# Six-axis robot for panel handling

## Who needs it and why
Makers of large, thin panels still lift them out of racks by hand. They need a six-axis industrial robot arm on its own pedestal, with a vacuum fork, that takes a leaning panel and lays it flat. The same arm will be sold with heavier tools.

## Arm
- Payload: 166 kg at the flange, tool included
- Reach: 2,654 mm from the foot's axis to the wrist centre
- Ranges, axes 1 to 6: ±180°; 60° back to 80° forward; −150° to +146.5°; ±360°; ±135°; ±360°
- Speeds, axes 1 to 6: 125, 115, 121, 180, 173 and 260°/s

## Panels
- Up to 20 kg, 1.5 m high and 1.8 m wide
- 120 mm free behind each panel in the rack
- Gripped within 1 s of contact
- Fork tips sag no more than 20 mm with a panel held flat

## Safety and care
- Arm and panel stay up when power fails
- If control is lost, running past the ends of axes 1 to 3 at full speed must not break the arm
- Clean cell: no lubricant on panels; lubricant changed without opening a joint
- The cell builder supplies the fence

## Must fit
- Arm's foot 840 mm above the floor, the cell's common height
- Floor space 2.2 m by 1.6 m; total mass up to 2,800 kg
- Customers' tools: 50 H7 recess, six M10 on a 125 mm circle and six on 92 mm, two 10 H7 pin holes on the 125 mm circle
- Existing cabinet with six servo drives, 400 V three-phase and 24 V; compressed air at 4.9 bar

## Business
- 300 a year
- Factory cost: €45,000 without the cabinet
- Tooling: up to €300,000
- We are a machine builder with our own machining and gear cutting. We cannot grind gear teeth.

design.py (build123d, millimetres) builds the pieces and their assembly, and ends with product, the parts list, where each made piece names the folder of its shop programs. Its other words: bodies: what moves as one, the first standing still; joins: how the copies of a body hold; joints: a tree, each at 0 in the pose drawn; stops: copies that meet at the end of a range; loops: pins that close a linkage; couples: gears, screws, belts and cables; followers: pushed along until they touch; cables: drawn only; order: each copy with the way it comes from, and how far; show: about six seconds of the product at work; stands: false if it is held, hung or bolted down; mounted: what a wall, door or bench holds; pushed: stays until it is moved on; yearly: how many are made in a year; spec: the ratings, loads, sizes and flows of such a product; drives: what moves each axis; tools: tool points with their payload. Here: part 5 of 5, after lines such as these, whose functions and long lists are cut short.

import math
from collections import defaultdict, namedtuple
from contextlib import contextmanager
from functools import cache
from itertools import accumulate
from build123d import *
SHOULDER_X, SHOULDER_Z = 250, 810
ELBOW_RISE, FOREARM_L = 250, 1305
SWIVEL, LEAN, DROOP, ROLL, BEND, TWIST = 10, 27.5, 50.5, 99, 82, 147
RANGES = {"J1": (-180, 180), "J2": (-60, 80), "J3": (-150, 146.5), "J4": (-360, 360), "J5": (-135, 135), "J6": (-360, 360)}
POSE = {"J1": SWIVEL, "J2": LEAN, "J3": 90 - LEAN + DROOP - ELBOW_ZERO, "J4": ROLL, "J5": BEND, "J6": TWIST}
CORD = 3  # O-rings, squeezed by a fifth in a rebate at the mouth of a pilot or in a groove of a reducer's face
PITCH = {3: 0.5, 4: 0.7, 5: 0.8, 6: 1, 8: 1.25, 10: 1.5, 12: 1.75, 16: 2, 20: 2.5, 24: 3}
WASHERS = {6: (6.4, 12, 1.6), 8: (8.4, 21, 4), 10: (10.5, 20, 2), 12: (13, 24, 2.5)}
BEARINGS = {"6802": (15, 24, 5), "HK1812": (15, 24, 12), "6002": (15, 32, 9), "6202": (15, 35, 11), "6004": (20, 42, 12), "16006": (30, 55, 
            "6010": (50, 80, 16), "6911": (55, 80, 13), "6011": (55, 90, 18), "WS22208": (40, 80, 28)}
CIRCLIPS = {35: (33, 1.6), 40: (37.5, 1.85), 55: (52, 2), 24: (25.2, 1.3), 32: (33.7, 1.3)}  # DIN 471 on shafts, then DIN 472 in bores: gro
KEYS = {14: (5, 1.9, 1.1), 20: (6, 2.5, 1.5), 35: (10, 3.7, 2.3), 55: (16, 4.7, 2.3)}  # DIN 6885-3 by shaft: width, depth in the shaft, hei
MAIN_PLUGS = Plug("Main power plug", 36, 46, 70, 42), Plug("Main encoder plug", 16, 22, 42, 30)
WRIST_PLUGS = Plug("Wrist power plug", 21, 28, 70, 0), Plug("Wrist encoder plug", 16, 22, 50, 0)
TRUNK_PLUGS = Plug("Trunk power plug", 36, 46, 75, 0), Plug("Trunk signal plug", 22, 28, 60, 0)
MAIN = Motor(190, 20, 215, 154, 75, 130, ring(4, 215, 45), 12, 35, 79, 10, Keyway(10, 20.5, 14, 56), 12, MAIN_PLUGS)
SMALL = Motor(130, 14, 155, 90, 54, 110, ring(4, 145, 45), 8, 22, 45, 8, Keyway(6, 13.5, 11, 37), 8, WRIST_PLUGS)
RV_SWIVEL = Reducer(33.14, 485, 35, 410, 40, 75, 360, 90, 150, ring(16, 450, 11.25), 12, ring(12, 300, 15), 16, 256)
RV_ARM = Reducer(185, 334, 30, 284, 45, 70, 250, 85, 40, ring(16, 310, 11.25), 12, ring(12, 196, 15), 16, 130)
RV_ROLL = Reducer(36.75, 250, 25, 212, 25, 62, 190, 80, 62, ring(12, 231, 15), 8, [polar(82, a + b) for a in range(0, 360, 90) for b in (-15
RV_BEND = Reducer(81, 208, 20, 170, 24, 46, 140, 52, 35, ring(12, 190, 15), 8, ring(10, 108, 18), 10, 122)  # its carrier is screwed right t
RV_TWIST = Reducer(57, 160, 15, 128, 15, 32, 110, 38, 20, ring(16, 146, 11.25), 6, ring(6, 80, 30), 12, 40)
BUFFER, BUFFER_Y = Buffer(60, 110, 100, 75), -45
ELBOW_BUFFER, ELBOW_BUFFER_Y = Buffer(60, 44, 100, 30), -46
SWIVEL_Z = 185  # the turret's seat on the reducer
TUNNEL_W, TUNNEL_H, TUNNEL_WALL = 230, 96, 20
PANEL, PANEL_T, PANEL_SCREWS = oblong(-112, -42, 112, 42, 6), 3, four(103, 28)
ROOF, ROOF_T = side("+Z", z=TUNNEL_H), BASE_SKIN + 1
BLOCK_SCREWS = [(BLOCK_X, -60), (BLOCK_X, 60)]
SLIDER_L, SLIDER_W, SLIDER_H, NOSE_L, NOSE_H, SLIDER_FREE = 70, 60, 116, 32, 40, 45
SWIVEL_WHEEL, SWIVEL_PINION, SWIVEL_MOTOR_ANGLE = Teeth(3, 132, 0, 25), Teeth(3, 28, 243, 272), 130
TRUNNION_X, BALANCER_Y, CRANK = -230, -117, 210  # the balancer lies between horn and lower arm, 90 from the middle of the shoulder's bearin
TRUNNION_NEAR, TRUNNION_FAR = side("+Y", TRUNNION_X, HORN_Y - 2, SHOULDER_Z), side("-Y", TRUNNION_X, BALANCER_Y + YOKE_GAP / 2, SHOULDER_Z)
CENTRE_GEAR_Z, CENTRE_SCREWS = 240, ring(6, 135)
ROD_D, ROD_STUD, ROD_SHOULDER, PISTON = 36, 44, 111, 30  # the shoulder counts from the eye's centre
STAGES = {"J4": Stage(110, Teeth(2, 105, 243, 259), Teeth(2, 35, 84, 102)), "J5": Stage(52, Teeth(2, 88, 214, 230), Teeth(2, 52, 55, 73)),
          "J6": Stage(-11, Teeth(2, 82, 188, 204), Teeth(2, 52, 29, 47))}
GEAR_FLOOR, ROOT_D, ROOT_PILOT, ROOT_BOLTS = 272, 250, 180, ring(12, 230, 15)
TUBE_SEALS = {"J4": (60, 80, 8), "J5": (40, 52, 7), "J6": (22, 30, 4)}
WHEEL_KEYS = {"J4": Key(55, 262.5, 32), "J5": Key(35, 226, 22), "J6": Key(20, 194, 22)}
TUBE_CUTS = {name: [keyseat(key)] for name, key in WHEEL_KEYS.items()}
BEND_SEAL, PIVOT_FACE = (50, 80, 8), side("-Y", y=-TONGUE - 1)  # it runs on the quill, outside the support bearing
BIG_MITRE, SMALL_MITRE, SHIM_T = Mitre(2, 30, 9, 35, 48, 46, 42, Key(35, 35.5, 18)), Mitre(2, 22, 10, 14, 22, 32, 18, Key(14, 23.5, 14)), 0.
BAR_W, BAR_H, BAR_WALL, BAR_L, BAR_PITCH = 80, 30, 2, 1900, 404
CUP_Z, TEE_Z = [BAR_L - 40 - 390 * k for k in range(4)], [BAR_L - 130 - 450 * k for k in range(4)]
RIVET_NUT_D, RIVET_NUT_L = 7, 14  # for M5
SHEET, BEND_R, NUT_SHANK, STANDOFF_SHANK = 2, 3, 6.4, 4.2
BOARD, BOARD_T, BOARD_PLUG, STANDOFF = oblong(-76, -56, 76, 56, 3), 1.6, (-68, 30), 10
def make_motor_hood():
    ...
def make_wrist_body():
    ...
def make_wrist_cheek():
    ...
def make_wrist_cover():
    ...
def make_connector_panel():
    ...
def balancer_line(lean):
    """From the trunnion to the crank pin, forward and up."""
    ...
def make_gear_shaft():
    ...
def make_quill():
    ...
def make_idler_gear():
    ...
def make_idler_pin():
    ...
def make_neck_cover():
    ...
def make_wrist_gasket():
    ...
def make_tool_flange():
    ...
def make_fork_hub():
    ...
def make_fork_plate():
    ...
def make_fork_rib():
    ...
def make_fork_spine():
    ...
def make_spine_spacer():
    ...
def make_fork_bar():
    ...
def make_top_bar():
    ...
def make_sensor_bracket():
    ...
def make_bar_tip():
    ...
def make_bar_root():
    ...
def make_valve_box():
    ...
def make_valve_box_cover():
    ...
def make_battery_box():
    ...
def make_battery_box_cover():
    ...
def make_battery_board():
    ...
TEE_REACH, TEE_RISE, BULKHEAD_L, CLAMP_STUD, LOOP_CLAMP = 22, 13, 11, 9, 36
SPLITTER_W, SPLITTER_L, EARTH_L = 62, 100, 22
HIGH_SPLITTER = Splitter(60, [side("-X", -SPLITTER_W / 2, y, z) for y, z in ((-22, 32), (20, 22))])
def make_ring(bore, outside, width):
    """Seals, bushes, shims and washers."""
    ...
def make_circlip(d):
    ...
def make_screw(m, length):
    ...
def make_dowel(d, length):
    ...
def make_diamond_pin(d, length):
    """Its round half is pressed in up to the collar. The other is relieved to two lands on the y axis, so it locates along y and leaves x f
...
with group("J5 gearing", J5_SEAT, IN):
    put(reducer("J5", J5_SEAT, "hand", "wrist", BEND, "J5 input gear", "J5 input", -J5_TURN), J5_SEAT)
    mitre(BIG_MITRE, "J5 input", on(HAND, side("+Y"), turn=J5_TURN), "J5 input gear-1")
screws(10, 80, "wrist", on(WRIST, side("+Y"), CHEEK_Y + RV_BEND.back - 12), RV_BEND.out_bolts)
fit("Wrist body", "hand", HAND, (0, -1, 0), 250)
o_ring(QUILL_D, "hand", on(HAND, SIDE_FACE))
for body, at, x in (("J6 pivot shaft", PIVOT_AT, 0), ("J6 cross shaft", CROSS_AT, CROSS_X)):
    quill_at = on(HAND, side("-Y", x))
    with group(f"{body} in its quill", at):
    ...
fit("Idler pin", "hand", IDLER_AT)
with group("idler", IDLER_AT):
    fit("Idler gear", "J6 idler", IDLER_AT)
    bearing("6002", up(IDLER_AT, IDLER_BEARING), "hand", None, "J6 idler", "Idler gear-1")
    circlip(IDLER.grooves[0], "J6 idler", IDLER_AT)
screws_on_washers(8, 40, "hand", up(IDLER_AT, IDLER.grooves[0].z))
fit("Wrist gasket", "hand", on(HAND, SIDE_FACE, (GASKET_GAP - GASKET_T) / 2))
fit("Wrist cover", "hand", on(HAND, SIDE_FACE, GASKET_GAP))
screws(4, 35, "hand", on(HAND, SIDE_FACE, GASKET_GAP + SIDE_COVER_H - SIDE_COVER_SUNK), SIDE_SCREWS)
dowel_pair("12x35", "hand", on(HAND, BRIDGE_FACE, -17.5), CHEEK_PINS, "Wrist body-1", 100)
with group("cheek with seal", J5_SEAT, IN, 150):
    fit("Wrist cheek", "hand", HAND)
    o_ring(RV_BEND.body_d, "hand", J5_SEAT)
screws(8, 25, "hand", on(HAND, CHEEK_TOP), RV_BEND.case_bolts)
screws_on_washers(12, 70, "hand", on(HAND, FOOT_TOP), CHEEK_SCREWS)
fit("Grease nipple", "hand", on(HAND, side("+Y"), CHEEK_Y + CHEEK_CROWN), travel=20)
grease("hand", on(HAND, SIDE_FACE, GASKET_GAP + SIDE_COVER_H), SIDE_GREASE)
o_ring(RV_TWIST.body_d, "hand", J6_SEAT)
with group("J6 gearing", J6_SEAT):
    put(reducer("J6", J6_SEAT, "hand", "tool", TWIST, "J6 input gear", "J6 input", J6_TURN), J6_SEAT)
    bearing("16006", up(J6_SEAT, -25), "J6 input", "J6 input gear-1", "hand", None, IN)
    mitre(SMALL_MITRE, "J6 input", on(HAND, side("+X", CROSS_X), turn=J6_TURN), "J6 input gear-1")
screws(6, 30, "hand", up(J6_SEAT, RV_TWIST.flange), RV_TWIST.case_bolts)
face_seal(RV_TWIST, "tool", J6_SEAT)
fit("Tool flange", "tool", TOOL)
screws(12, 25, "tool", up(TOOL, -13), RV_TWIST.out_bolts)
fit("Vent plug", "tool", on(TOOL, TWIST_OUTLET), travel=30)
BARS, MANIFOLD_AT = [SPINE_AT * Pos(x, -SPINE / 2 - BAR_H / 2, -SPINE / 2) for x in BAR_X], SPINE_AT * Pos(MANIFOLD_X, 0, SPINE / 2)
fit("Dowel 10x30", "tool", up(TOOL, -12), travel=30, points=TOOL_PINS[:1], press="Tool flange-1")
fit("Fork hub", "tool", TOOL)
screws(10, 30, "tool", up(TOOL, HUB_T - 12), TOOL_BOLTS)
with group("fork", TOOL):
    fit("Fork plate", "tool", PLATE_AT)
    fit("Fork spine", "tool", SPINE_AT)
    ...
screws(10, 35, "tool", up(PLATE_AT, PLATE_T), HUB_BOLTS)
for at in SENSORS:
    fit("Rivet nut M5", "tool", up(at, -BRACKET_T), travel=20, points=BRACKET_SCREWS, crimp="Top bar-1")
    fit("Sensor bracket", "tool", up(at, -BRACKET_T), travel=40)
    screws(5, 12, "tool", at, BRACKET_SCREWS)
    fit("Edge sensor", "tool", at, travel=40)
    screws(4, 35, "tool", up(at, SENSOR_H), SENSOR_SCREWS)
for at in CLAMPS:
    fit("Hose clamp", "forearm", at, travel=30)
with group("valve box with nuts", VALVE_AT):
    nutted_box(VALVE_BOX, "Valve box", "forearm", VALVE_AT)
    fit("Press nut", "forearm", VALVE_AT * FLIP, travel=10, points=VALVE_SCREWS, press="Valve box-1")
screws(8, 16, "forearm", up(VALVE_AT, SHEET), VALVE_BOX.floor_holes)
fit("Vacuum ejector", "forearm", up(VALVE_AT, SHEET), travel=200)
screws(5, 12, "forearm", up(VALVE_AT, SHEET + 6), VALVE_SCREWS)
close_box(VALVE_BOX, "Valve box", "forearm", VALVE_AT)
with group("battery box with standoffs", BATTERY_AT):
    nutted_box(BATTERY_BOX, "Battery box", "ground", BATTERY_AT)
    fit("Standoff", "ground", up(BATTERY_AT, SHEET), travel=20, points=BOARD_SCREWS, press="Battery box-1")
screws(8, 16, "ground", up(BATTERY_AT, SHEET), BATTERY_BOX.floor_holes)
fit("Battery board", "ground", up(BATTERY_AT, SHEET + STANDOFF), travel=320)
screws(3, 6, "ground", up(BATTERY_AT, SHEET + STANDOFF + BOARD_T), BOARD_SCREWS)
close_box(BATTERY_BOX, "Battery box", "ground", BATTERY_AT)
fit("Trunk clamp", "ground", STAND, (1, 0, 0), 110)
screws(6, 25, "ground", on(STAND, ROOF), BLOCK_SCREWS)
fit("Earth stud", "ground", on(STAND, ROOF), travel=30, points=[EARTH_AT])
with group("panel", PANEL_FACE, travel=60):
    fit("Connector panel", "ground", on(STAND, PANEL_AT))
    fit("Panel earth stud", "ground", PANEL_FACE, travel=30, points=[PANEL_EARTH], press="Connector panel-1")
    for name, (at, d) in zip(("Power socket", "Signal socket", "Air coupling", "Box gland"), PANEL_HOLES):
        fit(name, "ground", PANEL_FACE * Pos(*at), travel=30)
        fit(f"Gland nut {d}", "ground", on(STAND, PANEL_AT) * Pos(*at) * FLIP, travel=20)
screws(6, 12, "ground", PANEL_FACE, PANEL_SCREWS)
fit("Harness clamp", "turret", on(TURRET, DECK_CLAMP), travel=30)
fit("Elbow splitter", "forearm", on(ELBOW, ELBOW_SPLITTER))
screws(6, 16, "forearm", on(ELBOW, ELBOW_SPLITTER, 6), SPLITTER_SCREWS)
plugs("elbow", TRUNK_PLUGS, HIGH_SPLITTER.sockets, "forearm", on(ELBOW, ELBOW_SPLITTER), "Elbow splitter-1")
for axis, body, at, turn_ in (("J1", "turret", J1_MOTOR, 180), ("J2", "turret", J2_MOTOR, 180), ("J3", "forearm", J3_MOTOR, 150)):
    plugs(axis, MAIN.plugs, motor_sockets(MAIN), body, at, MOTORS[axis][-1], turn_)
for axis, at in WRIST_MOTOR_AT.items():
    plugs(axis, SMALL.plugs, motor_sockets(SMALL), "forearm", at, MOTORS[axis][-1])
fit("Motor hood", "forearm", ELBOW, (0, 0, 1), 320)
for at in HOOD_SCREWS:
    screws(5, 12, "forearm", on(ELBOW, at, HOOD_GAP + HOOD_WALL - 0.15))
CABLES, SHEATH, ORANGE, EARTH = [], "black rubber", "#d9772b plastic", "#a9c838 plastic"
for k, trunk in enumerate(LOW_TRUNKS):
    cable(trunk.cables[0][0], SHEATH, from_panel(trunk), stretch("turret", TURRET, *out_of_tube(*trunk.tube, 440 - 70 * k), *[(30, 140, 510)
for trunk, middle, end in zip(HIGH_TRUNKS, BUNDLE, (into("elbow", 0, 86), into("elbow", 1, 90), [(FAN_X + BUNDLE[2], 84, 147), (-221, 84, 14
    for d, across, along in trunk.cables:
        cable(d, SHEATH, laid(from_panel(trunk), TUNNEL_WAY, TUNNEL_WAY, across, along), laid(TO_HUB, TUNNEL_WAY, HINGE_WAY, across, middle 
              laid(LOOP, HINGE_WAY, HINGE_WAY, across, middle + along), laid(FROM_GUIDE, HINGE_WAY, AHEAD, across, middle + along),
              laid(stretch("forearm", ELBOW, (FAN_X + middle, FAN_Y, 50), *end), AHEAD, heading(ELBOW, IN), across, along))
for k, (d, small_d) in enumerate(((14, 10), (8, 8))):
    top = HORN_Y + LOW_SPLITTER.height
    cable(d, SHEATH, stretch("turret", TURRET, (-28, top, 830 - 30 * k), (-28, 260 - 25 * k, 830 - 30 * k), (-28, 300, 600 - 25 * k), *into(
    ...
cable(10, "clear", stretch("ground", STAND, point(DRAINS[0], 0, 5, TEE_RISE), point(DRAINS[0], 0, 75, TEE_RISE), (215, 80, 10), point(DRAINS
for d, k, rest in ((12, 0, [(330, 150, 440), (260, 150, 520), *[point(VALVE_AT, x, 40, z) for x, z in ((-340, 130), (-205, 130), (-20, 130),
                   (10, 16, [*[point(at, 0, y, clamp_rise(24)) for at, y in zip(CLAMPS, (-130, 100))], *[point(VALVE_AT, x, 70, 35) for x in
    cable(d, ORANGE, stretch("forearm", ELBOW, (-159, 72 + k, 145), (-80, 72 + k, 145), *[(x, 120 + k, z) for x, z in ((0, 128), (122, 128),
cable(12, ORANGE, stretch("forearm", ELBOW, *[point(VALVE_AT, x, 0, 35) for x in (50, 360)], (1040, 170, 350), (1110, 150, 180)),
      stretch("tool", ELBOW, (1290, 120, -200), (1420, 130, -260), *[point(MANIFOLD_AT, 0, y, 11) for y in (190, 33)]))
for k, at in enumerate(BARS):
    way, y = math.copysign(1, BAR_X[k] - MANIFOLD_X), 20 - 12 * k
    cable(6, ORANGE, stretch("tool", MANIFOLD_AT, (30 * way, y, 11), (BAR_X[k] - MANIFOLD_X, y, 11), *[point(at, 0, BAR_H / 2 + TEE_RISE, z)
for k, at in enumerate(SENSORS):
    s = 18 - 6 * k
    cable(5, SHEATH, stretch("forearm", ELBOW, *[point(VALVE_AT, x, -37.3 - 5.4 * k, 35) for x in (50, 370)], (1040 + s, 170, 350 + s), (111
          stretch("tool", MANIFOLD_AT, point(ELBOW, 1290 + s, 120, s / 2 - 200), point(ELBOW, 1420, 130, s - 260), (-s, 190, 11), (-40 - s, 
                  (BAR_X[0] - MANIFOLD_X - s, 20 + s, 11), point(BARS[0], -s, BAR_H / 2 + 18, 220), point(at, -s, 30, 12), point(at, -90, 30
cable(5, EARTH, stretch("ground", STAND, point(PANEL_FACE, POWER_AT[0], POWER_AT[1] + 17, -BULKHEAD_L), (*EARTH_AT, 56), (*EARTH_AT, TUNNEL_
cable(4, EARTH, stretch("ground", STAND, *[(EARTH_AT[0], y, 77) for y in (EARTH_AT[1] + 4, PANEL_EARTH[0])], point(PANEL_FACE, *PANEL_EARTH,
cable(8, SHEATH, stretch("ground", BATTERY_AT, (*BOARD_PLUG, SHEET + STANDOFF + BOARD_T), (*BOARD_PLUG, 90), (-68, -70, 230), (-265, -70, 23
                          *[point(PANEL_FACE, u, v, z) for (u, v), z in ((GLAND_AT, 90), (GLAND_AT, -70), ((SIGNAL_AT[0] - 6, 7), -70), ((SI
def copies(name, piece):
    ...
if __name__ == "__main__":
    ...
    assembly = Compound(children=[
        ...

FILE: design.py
        *copies("Small mitre gear", make_mitre_gear(SMALL_MITRE)),  # Small mitre gear
        PLACES["Bearing 6010 inner"][0] * make_bearing("6010", "inner"),  # Bearing 6010 inner-1
        PLACES["Bearing 6010 outer"][0] * make_bearing("6010", "outer"),  # Bearing 6010 outer-1
        PLACES["J5 lip seal"][0] * make_ring(*BEND_SEAL),  # J5 lip seal-1
        PLACES["Flush plug"][0] * make_flush_plug(),  # Flush plug-1
        PLACES["O-ring 18"][0] * make_o_ring(18),  # O-ring 18-1
        PLACES["Neck cover"][0] * make_neck_cover(),  # Neck cover-1
        PLACES["O-ring 122"][0] * make_o_ring(122),  # O-ring 122-1
        PLACES["O-ring 50"][0] * make_o_ring(50),  # O-ring 50-1
        PLACES["J5 reducer case"][0] * make_reducer(RV_BEND, "case"),  # J5 reducer case-1
        PLACES["J5 reducer carrier"][0] * make_reducer(RV_BEND, "carrier"),  # J5 reducer carrier-1
        PLACES["J5 input gear"][0] * make_reducer_input(RV_BEND),  # J5 input gear-1
        *copies("Screw M10x80", make_screw(10, 80)),  # Screw M10x80
        PLACES["Wrist body"][0] * make_wrist_body(),  # Wrist body-1
        *copies("Gear shaft", make_gear_shaft()),  # Gear shaft
        *copies("Bearing 6202 inner", make_bearing("6202", "inner")),  # Bearing 6202 inner
        *copies("Bearing 6202 outer", make_bearing("6202", "outer")),  # Bearing 6202 outer
        *copies("Quill", make_quill()),  # Quill
        *copies("Screw M4x12", make_screw(4, 12)),  # Screw M4x12
        PLACES["Idler pin"][0] * make_idler_pin(),  # Idler pin-1
        PLACES["Idler gear"][0] * make_idler_gear(),  # Idler gear-1
        PLACES["Bearing 6002 inner"][0] * make_bearing("6002", "inner"),  # Bearing 6002 inner-1
        PLACES["Bearing 6002 outer"][0] * make_bearing("6002", "outer"),  # Bearing 6002 outer-1
        PLACES["Circlip 32"][0] * make_circlip(32),  # Circlip 32-1
        PLACES["Washer M8"][0] * make_ring(*WASHERS[8]),  # Washer M8-1
        *copies("Screw M8x40", make_screw(8, 40)),  # Screw M8x40
        PLACES["Wrist gasket"][0] * make_wrist_gasket(),  # Wrist gasket-1
        PLACES["Wrist cover"][0] * make_wrist_cover(),  # Wrist cover-1
        *copies("Screw M4x35", make_screw(4, 35)),  # Screw M4x35
        PLACES["Wrist cheek"][0] * make_wrist_cheek(),  # Wrist cheek-1
        PLACES["O-ring 170"][0] * make_o_ring(170),  # O-ring 170-1
        *copies("Washer M12", make_ring(*WASHERS[12])),  # Washer M12
        *copies("Screw M12x70", make_screw(12, 70)),  # Screw M12x70
        PLACES["O-ring 128"][0] * make_o_ring(128),  # O-ring 128-1
        PLACES["J6 reducer case"][0] * make_reducer(RV_TWIST, "case"),  # J6 reducer case-1
        PLACES["J6 reducer carrier"][0] * make_reducer(RV_TWIST, "carrier"),  # J6 reducer carrier-1
        PLACES["J6 input gear"][0] * make_reducer_input(RV_TWIST),  # J6 input gear-1
        PLACES["Bearing 16006 inner"][0] * make_bearing("16006", "inner"),  # Bearing 16006 inner-1
        PLACES["Bearing 16006 outer"][0] * make_bearing("16006", "outer"),  # Bearing 16006 outer-1
        *copies("Screw M6x30", make_screw(6, 30)),  # Screw M6x30
        PLACES["O-ring 40"][0] * make_o_ring(40),  # O-ring 40-1
        PLACES["Tool flange"][0] * make_tool_flange(),  # Tool flange-1
        *copies("Dowel 10x30", make_dowel(10, 30)),  # Dowel 10x30
        *copies("Diamond pin 10x30", make_diamond_pin(10, 30)),  # Diamond pin 10x30
        PLACES["Fork hub"][0] * make_fork_hub(),  # Fork hub-1
        *copies("Screw M10x30", make_screw(10, 30)),  # Screw M10x30
        PLACES["Fork plate"][0] * make_fork_plate(),  # Fork plate-1
        PLACES["Fork spine"][0] * make_fork_spine(),  # Fork spine-1
        *copies("Spine spacer", make_spine_spacer()),  # Spine spacer
        *copies("Screw M8x95", make_screw(8, 95)),  # Screw M8x95
        *copies("Fork rib", make_fork_rib()),  # Fork rib
        *copies("Tube cap", make_tube_cap()),  # Tube cap
        PLACES["Vacuum manifold"][0] * make_manifold(),  # Vacuum manifold-1
        *copies("Screw M5x30", make_screw(5, 30)),  # Screw M5x30
        PLACES["Top bar"][0] * make_top_bar(),  # Top bar-1
        *copies("Bar root", make_bar_root()),  # Bar root
        *copies("Bar tip", make_bar_tip()),  # Bar tip
        *copies("Screw M4x10", make_screw(4, 10)),  # Screw M4x10
        *copies("Suction cup", make_fitting("cup")),  # Suction cup
        *copies("End fitting", make_fitting("elbow")),  # End fitting
        *copies("Tee fitting", make_fitting("tee")),  # Tee fitting
        *copies("Fork bar", make_fork_bar()),  # Fork bar
        *copies("Rivet nut M5", make_rivet_nut()),  # Rivet nut M5
        *copies("Sensor bracket", make_sensor_bracket()),  # Sensor bracket
        *copies("Edge sensor", make_edge_sensor()),  # Edge sensor
        *copies("Hose clamp", make_clamp(24)),  # Hose clamp
        PLACES["Valve box"][0] * make_valve_box(),  # Valve box-1
        *copies("Press nut", make_press_nut()),  # Press nut
        *copies("Screw M8x16", make_screw(8, 16)),  # Screw M8x16
        PLACES["Vacuum ejector"][0] * make_ejector(),  # Vacuum ejector-1
        *copies("Box gland", make_bulkhead(20, 22, 12.2)),  # Box gland
        *copies("Gland nut 20", make_gland_nut(20)),  # Gland nut 20
        PLACES["Valve box cover"][0] * make_valve_box_cover(),  # Valve box cover-1
        *copies("Screw M5x10", make_screw(5, 10)),  # Screw M5x10
        PLACES["Battery box"][0] * make_battery_box(),  # Battery box-1
        *copies("Standoff", make_standoff()),  # Standoff
        PLACES["Battery board"][0] * make_battery_board(),  # Battery board-1
        *copies("Screw M3x6", make_screw(3, 6)),  # Screw M3x6
        PLACES["Battery box cover"][0] * make_battery_box_cover(),  # Battery box cover-1
        PLACES["Trunk clamp"][0] * make_trunk_clamp(),  # Trunk clamp-1
        *copies("Screw M6x25", make_screw(6, 25)),  # Screw M6x25
        PLACES["Earth stud"][0] * make_earth_stud(),  # Earth stud-1
        PLACES["Connector panel"][0] * make_connector_panel(),  # Connector panel-1
        PLACES["Panel earth stud"][0] * make_panel_earth_stud(),  # Panel earth stud-1
        PLACES["Power socket"][0] * make_bulkhead(63, 30),  # Power socket-1
        PLACES["Gland nut 63"][0] * make_gland_nut(63),  # Gland nut 63-1
        PLACES["Signal socket"][0] * make_bulkhead(32, 26),  # Signal socket-1
        PLACES["Gland nut 32"][0] * make_gland_nut(32),  # Gland nut 32-1
        PLACES["Air coupling"][0] * make_bulkhead(20, 18, 12.2),  # Air coupling-1
        PLACES["Harness clamp"][0] * make_clamp(50),  # Harness clamp-1
        PLACES["Elbow splitter"][0] * make_splitter(HIGH_SPLITTER),  # Elbow splitter-1
        *copies("Main power plug", make_plug(MAIN_PLUGS[0])),  # Main power plug
        *copies("Main encoder plug", make_plug(MAIN_PLUGS[1])),  # Main encoder plug
        *copies("Wrist power plug", make_plug(WRIST_PLUGS[0])),  # Wrist power plug
        *copies("Wrist encoder plug", make_plug(WRIST_PLUGS[1])),  # Wrist encoder plug
        PLACES["Motor hood"][0] * make_motor_hood(),  # Motor hood-1
    ])

# ================================================================ pieces, joints and ratings
WHITE, CREAM, GREY, DARK, STEEL, BLACK = "#f1f1ee paint", "#e2dfc6 paint", "#bdb9bc paint", "#57545c anodised aluminium", "steel", "blackened steel"
MADE = [
    ("mild steel S235", CREAM, ["Pedestal top", "Post", "Long sill", "Cross sill", "Foot"]),
    ("ductile iron", WHITE, ["Base", "Turret", "Lower arm"]),
    ("aluminium A356", WHITE, ["J1 motor stool", "J3 motor stool", "Elbow housing", "Gear case", "Forearm", "Wrist housing", "Wrist body", "Wrist cheek", "Wrist cover"]),  # in temper T6
    ("ABS", "#f1f1ee plastic", ["Motor hood"]),
    ("steel DC01", WHITE, ["Connector panel", "Arm cover", "Harness guide", "Trunnion cap", "Battery box", "Battery box cover"]),
    ("steel DC01", GREY, ["Valve box", "Valve box cover"]),
    ("structural steel S355", WHITE, ["Trunnion plate", "Balancer eye"]),
    ("structural steel S355", STEEL, ["Cable tube", "Bearing sleeve", "Bearing retainer"]),
    ("steel C45", STEEL, ["Quill", "Idler pin"]),
    ("structural steel S355", BLACK, ["Spine spacer", "Neck cover"]),
    ("steel C45", WHITE, ["Stop slider"]),
    ("alloy steel 42CrMo4", WHITE, ["Stop dog"]),
    ("alloy steel 42CrMo4", BLACK, ["Crank pin", "Stop rod", "Tool flange"]),
    ("alloy steel 42CrMo4", STEEL, ["J4 drive shaft", "J5 drive shaft", "J6 drive shaft", "J5 bevel shaft", "J6 bevel shaft"]),
    ("alloy steel 42CrMo4", STEEL, ["Centre gear", "J1 pinion", "J4 pinion", "J5 pinion", "J6 pinion", "J4 gear", "J5 gear", "J6 gear"]),  # 30 HRC as sold; nitrided, at a peak flank pressure under 600 MPa
    ("case-hardening steel 16MnCr5", STEEL, ["Gear shaft", "Idler gear"]),
    ("rubber NBR", "black rubber", ["Wrist gasket"]),
    ("aluminium 6061-T6", DARK, ["Fork hub", "Fork plate", "Fork rib", "Fork spine", "Fork bar", "Top bar", "Bar root", "Sensor bracket"]),
    ("aluminium 6061-T6", "aluminium", ["Bar tip", "Grease baffle"]),
    ("FR4", "green plastic", ["Battery board"]),
]
PIECES = {name: {"folder": name.lower().replace(" ", "_"), "material": material, "finish": finish} for material, finish, names in MADE for name in names}


def thread(d, z0, z1, at=(0, 0), pitch=None, male=False):
    return {"male": male, "d": d, "pitch": pitch or PITCH[d], "from": [*at, z0], "to": [*at, z1]}


def buy(name, what, material="steel", finish=STEEL, **more):
    PIECES[name] = {"bought": what, "material": material, "finish": finish, **more}


for m, length in SCREWS:
    PIECES[f"Screw M{m}x{length}"] = {"bought": f"ISO4762 M{m}x{length}"}
for name in PLACES:
    kind, size = (name.split() + [""])[:2]
    if kind == "Dowel":
        PIECES[name] = {"bought": f"ISO2338 {size}"}
    elif kind == "O-ring":
        buy(name, f"ORING {size}x{CORD}", "rubber NBR", "black rubber")
    elif kind == "Circlip":
        buy(name, f"DIN {471 if CIRCLIPS[int(size)][0] < int(size) else 472} circlip {size}", "spring steel", BLACK, flexible=True)
    elif size in BEARINGS:
        d, outside, width = BEARINGS[size]
        sort = {"WS22208": "sealed spherical roller", "HK1812": "needle roller", "6907": "sealed ball", "6011": "sealed ball"}.get(size, "ball")
        extra = {"HK1812": " with inner ring", "6010": " C4"}.get(size, "")  # the wide clearance allows for a seat in aluminium that stays tight when warm
        buy(name, f"BEARING {size}" if d <= 25 and size[0] == "6" else f"{sort} bearing {size}{extra}, {d} x {outside} x {width}")
for size in (*WHEEL_KEYS.values(), BIG_MITRE.key, SMALL_MITRE.key):
    width, depth, height = KEYS[size.shaft]
    buy(f"Key {width}x{size.length}", f"parallel key {width} x {depth + height:g} x {size.length}, DIN 6885-3")
for m in (6, 10, 12):
    PIECES[f"Washer M{m}"] = {"bought": f"ISO7089 M{m}"}
for size in ("8x24", "10x30", "12x35", "16x36"):
    buy(f"Diamond pin {size}", f"diamond locating pin {size} with collar, hardened and ground, shank r6, lands e7")
buy("Washer M8", "heavy washer 8.4 x 21 x 4, DIN 7349, hardened")
for size, kind, what, grams in (("Main", MAIN, "AC servo motor 400 V 6 kW, 32 N m at 1800 rpm, peak 80 N m, 4000 rpm at most, with 24 V brake of 60 N m, thermal switch and absolute encoder", (17500, 7500, 2800, 200, 500)),
                                ("Wrist", SMALL, "AC servo motor 400 V 2.2 kW, 10.5 N m at 2000 rpm, peak 28 N m, 4000 rpm at most, with 24 V brake of 15 N m, thermal switch and absolute encoder", (6200, 2500, 900, 200, 200))):
    for portion, mass in zip(MOTOR_PORTIONS, grams):
        buy(f"{size} motor {portion}", what, finish=STEEL if portion in ("rotor", "brake") else "black paint", grams=mass)
    PIECES[f"{size} motor rotor"]["threads"] = [thread(kind.end_screw, -kind.shaft_l, 2.5 * kind.end_screw - kind.shaft_l)]
for size, rv, torque, grams, inputs in (("J1", RV_SWIVEL, 3920, (40000, 68000), {"J1 input sleeve": 5800}), ("Arm", RV_ARM, 4900, (17000, 39000), {"J2 input gear": 1600, "J3 input gear": 2800}),
                                        ("J4", RV_ROLL, 980, (6000, 12500), {"J4 input sleeve": 1000}), ("J5", RV_BEND, 1000, (5300, 7000), {"J5 input gear": 750}),
                                        ("J6", RV_TWIST, 490, (2200, 3900), {"J6 input gear": 180})):
    what = f"{'hollow ' * (rv in (RV_SWIVEL, RV_ROLL))}cycloidal reducer {rv.ratio}:1, {torque} N m, with main bearings, input bearings and output seal"
    buy(f"{size} reducer case", what, finish=BLACK, grams=grams[0], threads=[thread(rv.case_screw, 0, rv.flange, at) for at in rv.case_bolts if rv is RV_BEND])
    buy(f"{size} reducer carrier", what, finish=BLACK, grams=grams[1], threads=[thread(rv.out_screw, rv.out, rv.out - 2.2 * rv.out_screw, at) for at in rv.out_bolts if rv is not RV_BEND])
    for name, mass in inputs.items():
        buy(name, what, grams=mass)
PIECES["J1 input sleeve"]["threads"] = [thread(8, SWIVEL_Z - CENTRE_GEAR_Z - 4, SWIVEL_Z - CENTRE_GEAR_Z + 16, at) for at in CENTRE_SCREWS]
for name, gear in (("Large mitre gear", BIG_MITRE), ("Small mitre gear", SMALL_MITRE)):
    buy(name, f"hardened bevel gear 1:1, module {gear.module}, {gear.count} teeth, bore {gear.bore} N6 with keyway {KEYS[gear.bore][0]}")
    buy(f"Shim {gear.bore}", f"shim ring {gear.bore} x {gear.shim_d} x {SHIM_T}, from a set in steps of 0.05")
for name, what, d, material, finish in (("Power socket", "round power connector M63, 600 V, 10 pins of 60 A, 9 of 22 A and 20 of 5 A", 63, "aluminium", "aluminium"), ("Signal socket", "round signal connector M32", 32, "aluminium", "aluminium"),
                                        ("Air coupling", "push-in bulkhead union for 12 mm tube", 20, "brass", "brass"), ("Box gland", "cable gland M20 x 1.5", 20, "PA6", "black plastic")):
    buy(name, what, material, finish, threads=[thread(d, 0, -BULKHEAD_L, pitch=1.5, male=True)])
    buy(f"Gland nut {d}", f"lock nut M{d} x 1.5", "brass", "brass", threads=[thread(d, 0, 5, pitch=1.5)])
for name, what, material, finish in (("Grease nipple", "grease nipple DIN 71412 M10 x 1", "steel", "zinc steel"), ("Vent plug", "screw plug M10 x 1", "steel", "zinc steel"),
                                     ("Tee fitting", "push-in tee M10 x 1 for 6 mm tube", "brass", "nickel"), ("End fitting", "push-in elbow M10 x 1 for 6 mm tube", "brass", "nickel"),
                                     ("Drain elbow", "swivel elbow M10 x 1 for 10 mm hose", "brass", "nickel"),
                                     ("Suction cup", "bellows suction cup 76 mm with M10 x 1 stud and self-closing valve", "rubber NBR", "black rubber")):
    buy(name, what, material, finish, threads=[thread(10, 0, -7, pitch=1, male=True)])
for name, bore, stud in (("Hose clamp", 24, CLAMP_STUD), ("Loop clamp", LOOP_CLAMP, CLAMP_STUD + PANEL_T), ("Harness clamp", 50, CLAMP_STUD)):
    buy(name, f"hinged conduit clamp {bore} mm on M8 stud", "PA6", "black plastic", threads=[thread(8, 0, -stud, male=True)])
PIECES["Nut M8"] = {"bought": "ISO4032 M8"}
buy("Flush plug", "socket pipe plug DIN 906 M10 x 1", finish="zinc steel", threads=[thread(10, 0, -8, pitch=1, male=True)])
GAS_SPRING = "nitrogen gas spring with centre trunnions 40 g6, pulling 17 to 26.5 kN over 295 mm, with charging valve"
buy("Rod nut", "thin lock nut M24 x 2", finish=BLACK, threads=[thread(24, 0, 12, pitch=2)])
buy("Balancer cylinder", GAS_SPRING, finish=WHITE, grams=17000)
buy("Balancer rod", GAS_SPRING, finish="chrome", grams=3700, threads=[thread(24, 0, -ROD_STUD, pitch=2, male=True)])
buy("J4 lip seal", "radial shaft seal 58 x 80 x 8", "rubber NBR", "black rubber")
buy("Trunk clamp", "split clamp block for the harness, with two M6 inserts", "PA6", "black plastic",
    threads=[thread(6, TUNNEL_H - ROOF_T, TUNNEL_H - ROOF_T - 15, at) for at in BLOCK_SCREWS])
buy("Clamping grommet", "split clamping grommet 70 mm for a 36 mm harness", "rubber NBR", "black rubber")
buy("Edge guard", "edge guard ring for 105 mm tube", "rubber NBR", "black rubber")
buy("Earth stud", "earth stud M8 with nuts, toothed washers and ring terminal", "brass", "brass", threads=[thread(8, 0, -EARTH_L, male=True)])
buy("Panel earth stud", "knurled self-clinching earth stud M5 x 18", finish="zinc steel")  # its nut and ring terminal are left out
buy("Rivet nut M5", "knurled closed-end rivet nut M5, flush head", "aluminium", "aluminium", threads=[thread(5, 0, 2 - RIVET_NUT_L)])
buy("Lip seal", "radial shaft seal 105 x 130 x 12", "rubber NBR", "black rubber")
for name, seal in (("J5 lip seal", BEND_SEAL), *[(f"{axis} tube seal", seal) for axis, seal in TUBE_SEALS.items()]):
    buy(name, "radial shaft seal {} x {} x {}".format(*seal), "rubber FKM", "black rubber")
buy("Sealing cap", "rubber sealing cap 12 x 6", "rubber NBR", "black rubber")
for name, buffer in (("Stop buffer", BUFFER), ("Elbow buffer", ELBOW_BUFFER)):
    buy(name, "one-shot crash buffer {} x {} on M10 stud, {} kN over {} mm".format(*buffer), "TPU", "black rubber", threads=[thread(10, 0, -14, male=True)])
buy("Core plug", "blind plug 50 mm", "rubber NBR", "black rubber")
buy("Tube cap", "ribbed end cap for 80 x 80 tube", "HDPE", "black plastic")
buy("Floor anchor", "floor anchor M20 with nut and washer", finish=BLACK, hosted=True)  # it goes into the concrete floor
for plug, what, grams in zip(MAIN_PLUGS + WRIST_PLUGS + TRUNK_PLUGS, ("angled power plug M40, 630 V 70 A", "angled signal plug M17", "power plug M23, 630 V 30 A", "signal plug M17",
                                                                      "multi-pin power plug, 630 V, pins of 60, 22 and 5 A", "multi-pin signal plug M27"), (380, 60, 120, 45, 330, 110)):
    buy(plug.name, f"keyed {what}", "zinc", "black plastic", grams=grams)
buy("Harness splitter", "moulded branch block of the robot harness for two motors, with two sockets", "PA6", "black plastic", grams=750)
buy("Elbow splitter", "moulded branch block of the robot harness for four motors, with two sockets and a push-in air port", "PA6", "black plastic", grams=450)
buy("Vacuum ejector", "vacuum ejector 100 l/min, -0.6 bar, with vacuum switch, a 24 V suction valve that holds the vacuum without current, and a 24 V blow-off valve", "aluminium", "aluminium", grams=1100)
buy("Vacuum manifold", "push-in manifold, one 12 mm to four 6 mm", "aluminium", DARK, grams=180)
buy("Edge sensor", "photoelectric sensor 24 V 1 W", "aluminium", "aluminium", grams=190)
buy("Press nut", "knurled self-clinching nut M5", finish="zinc steel", threads=[thread(5, 0.1 - SHEET, 4)])
buy("Standoff", "knurled self-clinching standoff M3 x 10", finish="zinc steel", threads=[thread(3, STANDOFF, STANDOFF - 7)])


def hinge(name, parent, child, at, way=OUT):
    joint = {"name": name, "type": "hinge", "on": parent, "moves": child, "at": point(at), "axis": heading(at, way)}
    return {**joint, "range": [end - POSE[name] for end in RANGES[name]]} if name in RANGES else joint


def couple(follows, drive, ratio, follower, driver, **more):
    return {"follows": follows, "drive": drive, "ratio": ratio, "between": [follower, driver], **more}


SIDEWAYS = (0, 1, 0)
SPINNERS = [("J1 input", "turret", up(TURRET, SWIVEL_Z)), ("J1 rotor", "turret", J1_MOTOR), ("J2 rotor", "turret", J2_MOTOR), ("J3 rotor", "forearm", J3_MOTOR),
            ("J4 shaft", "forearm", up(AXIS, GEAR_FLOOR)), ("J5 shaft", "wrist", up(AXIS, FOREARM_L - 50)), ("J6 shaft", "wrist", up(AXIS, FOREARM_L - 35)),
            *[(f"{axis} rotor", "forearm", at * FLIP) for axis, at in WRIST_MOTOR_AT.items()], ("J5 input", "hand", J5_SEAT * FLIP), ("J6 input", "hand", J6_SEAT),
            ("J6 cross shaft", "hand", up(CROSS_AT, 60)), ("J6 idler", "hand", up(IDLER_AT, 90)), ("J6 pivot shaft", "hand", up(PIVOT_AT, 60))]
STROKE = [math.hypot(*balancer_line(lean)) - math.hypot(*balancer_line(LEAN)) for lean in (0, RANGES["J2"][1])]
SWING = [way * (math.degrees(math.asin(CRANK / (SHOULDER_X - TRUNNION_X))) + 0.5) - math.degrees(math.atan2(*balancer_line(LEAN)[::-1])) for way in (-1, 1)]
PAYLOAD = 166  # at the flange, within the wrist's rated torques; the fork counts toward it
PANEL_KG = 20  # the most that this fork carries: held flat, fork and panel ask 600 N m of the wrist, and the bars sag 13 mm
# Rated and peak torque, speed. Each amplifier limits its motor to that peak.
DRIVES = {"J1": (3920, 9800, 125), "J2": (4800, 12000, 115), "J3": (4800, 12000, 121), "J4": (960, 2450, 180), "J5": (980, 2500, 173), "J6": (490, 1200, 260)}

product = {
    "name": "Six-axis industrial robot with panel fork",
    "yearly": 300,
    "pieces": PIECES,
    "bodies": dict(BODIES),
    "joins": JOINS,

    # The controller keeps the ranges. Behind them the buffers take 7.5 kJ at each end of J1 and ahead of J2, 6.7 kJ behind it, and 3 kJ at each end of J3.
    # Stretched out at full speed with 166 kg, J1 brings 5.8 kJ and its rotor and gears 1.5; J2 brings 4.0, its rotor 0.6 and its weight 0.9.
    "joints": [
        hinge("J1", "ground", "turret", up(TURRET, SWIVEL_Z)), hinge("J2", "turret", "lower arm", LOWER, SIDEWAYS), hinge("J3", "lower arm", "forearm", ELBOW, SIDEWAYS),
        hinge("J4", "forearm", "wrist", J4_SEAT), hinge("J5", "wrist", "hand", HAND, SIDEWAYS), hinge("J6", "hand", "tool", J6_SEAT),
        *[hinge(name, parent, name, at) for name, parent, at in SPINNERS],
        {**hinge("balancer swing", "turret", "balancer", on(TURRET, TRUNNION_FAR)), "range": SWING},
        {"name": "balancer stroke", "type": "slide", "on": "balancer", "moves": "balancer rod", "at": point(BALANCER), "axis": heading(BALANCER, (1, 0, 0)), "range": [STROKE[0] - 0.5, STROKE[1] + 0.5]},
        {"name": "J1 stop", "type": "slide", "on": "ground", "moves": "J1 stop", "at": point(STOP_ROD_AT), "axis": heading(STOP_ROD_AT), "range": [0.5 - SLIDER_FREE, SLIDER_FREE - 0.5]},
    ],
    "followers": [{"joint": "J1 stop", "between": ["Stop slider-1", "Turret-1"], "pushed": True}],
    "stops": [{"joint": "J1 stop", "at": way * (SLIDER_FREE - 0.5), "between": ["Stop slider-1", f"Stop buffer-{k}"]} for k, way in ((1, 1), (2, -1))],
    "loops": [{"between": ["balancer rod", "lower arm"], "at": point(EYE_AT), "axis": heading(EYE_AT)}],
    # The wrist's trains pass through the joints before them: the J5 motor also turns with J4, and the J6 motor with J4 and J5.
    # Against the forearm the J5 tube turns J4 - 80 x J5, and the J6 tube J4 + J5 - 57 x J6; the controller runs the motors by these sums.
    "couples": [
        couple("J1 input", "J1", RV_SWIVEL.ratio, "J1 input sleeve-1", "J1 reducer carrier-1", unit=True),
        couple("J1 rotor", "J1 input", -SWIVEL_WHEEL.count / SWIVEL_PINION.count, "J1 pinion-1", "Centre gear-1"),
        couple("J2 rotor", "J2", RV_ARM.ratio, "J2 input gear-1", "Arm reducer carrier-1", unit=True),
        couple("J3 rotor", "J3", -RV_ARM.ratio, "J3 input gear-1", "Arm reducer carrier-2", unit=True),
        couple("J4 shaft", "J4", -RV_ROLL.ratio, "J4 input sleeve-1", "J4 reducer carrier-1", unit=True),
        couple("J5 input", "J5", -RV_BEND.ratio, "J5 input gear-1", "J5 reducer carrier-1", unit=True),
        couple("J5 shaft", "J5 input", 1 - 1 / RV_BEND.ratio, "Large mitre gear-1", "Large mitre gear-2"),
        couple("J6 input", "J6", RV_TWIST.ratio, "J6 input gear-1", "J6 reducer carrier-1", unit=True),
        couple("J6 cross shaft", "J6 input", -1, "Small mitre gear-3", "Small mitre gear-4"),
        couple("J6 idler", "J6 cross shaft", -1, "Idler gear-1", "Gear shaft-2"),
        couple("J6 pivot shaft", "J6 idler", -1, "Gear shaft-1", "Idler gear-1"),
        couple("J6 shaft", "J6 pivot shaft", 1, "Small mitre gear-1", "Small mitre gear-2"),
        *[couple(f"{axis} rotor", f"{axis} shaft", -s.wheel.count / s.pinion.count, f"{axis} pinion-1", f"{axis} gear-1") for axis, s in STAGES.items()],
    ],
    "drives": [{"joint": axis, "by": MOTORS[axis][:2], "rated": rated, "peak": peak, "speed": speed, "brake": True, **{"J5": {"with": "J4"}, "J6": {"with": "J5"}}.get(axis, {})}
               for axis, (rated, peak, speed) in DRIVES.items()],
    "tools": [{"on": "Tool flange-1", "at": point(TOOL), "payload_kg": PAYLOAD}],
    # The robot works behind a fence. The controller stands in a cabinet of its own, with the main switch and a fuse for each rail;
    # its stop button and the fence's gate open the contactors of all six amplifiers and drop the brakes.
    # Rails, from the cabinet through the base's sockets:
    #   400 V three-phase from one servo amplifier an axis: J1 to J3 21 A, 53 A peak, on 4 mm2 (J3 on twice 2 mm2); J4 to J6 7 A, 19 A peak, on 1.5 mm2
    #   (all windings give 1.5 N m/A, which is 363 V at 4000 rpm)
    #   24 V 8 A for the brakes, one relay output each (1.6 A on J1 to J3, 0.8 A on J4 to J6); 24 V 0.5 A for the ejector's two valves and switch and the edge sensors
    #   5 V 1 A for the encoders; 3.6 V 0.1 mA each from the battery board while the cabinet is off; air at 4.9 bar
    # Earth: power socket to the studs of base and panel, and a core in each power lead to its motor's housing.
    # Motor, brake and thermal switch: power socket, power trunk, splitter, power lead. Encoder: signal socket, signal trunk, splitter, encoder lead,
    # to its amplifier's feedback input. Suction valve, blow-off valve, vacuum switch and edge sensors: two outputs and three inputs, through the upper signal cables and the valve's lead.
    "cables": CABLES,
    "order": STEPS[0],  # the harness is drawn in before its grommets, the panel and the hood are closed
    "show": [{"move": {"J2": 7, "J3": -9}, "seconds": 0.7},
             {"move": {"J2": -27, "J3": -8}, "seconds": 1.1},
             {"move": {"J1": -180, "J4": -ROLL, "J5": -97.5, "J6": 180 - TWIST}, "seconds": 2.6},
             {"move": {"J2": 15, "J3": -30, "J5": -117.5}, "seconds": 1.3},
             {"move": {"J2": 18, "J3": -27, "J5": -123.5}, "seconds": 0.6}],
    "stands": False,
    "mounted": [f"{name}-{k + 1}" for name in ("Foot", "Floor anchor") for k in range(len(PLACES[name]))],
    "spec": {"grams": 1000 * (985 + 1280 + 50),
             "volts": 400, "mates": [["Tool flange-1", "PCD 125"]],
             "loads": [{"on": "Tool flange-1", "newtons": round(9.81 * PAYLOAD), "way": [0, 0, -1], "at": point(TOOL)},
                       {"on": "Fork bar-1", "newtons": round(9.81 * PANEL_KG / len(BARS)), "way": heading(BARS[1], (0, -1, 0)), "at": point(BARS[1], 0, -BAR_H / 2, sum(CUP_Z) / len(CUP_Z))}],
             "flows": [{"of": "air", "bar": -0.6, "in": point(BARS[1], 0, -BAR_H / 2 - 20, CUP_Z[0]), "out": point(BARS[1], 0, BAR_H / 2 + TEE_RISE, TEE_Z[0] - TEE_REACH + 2), "bore": 3}]},
}
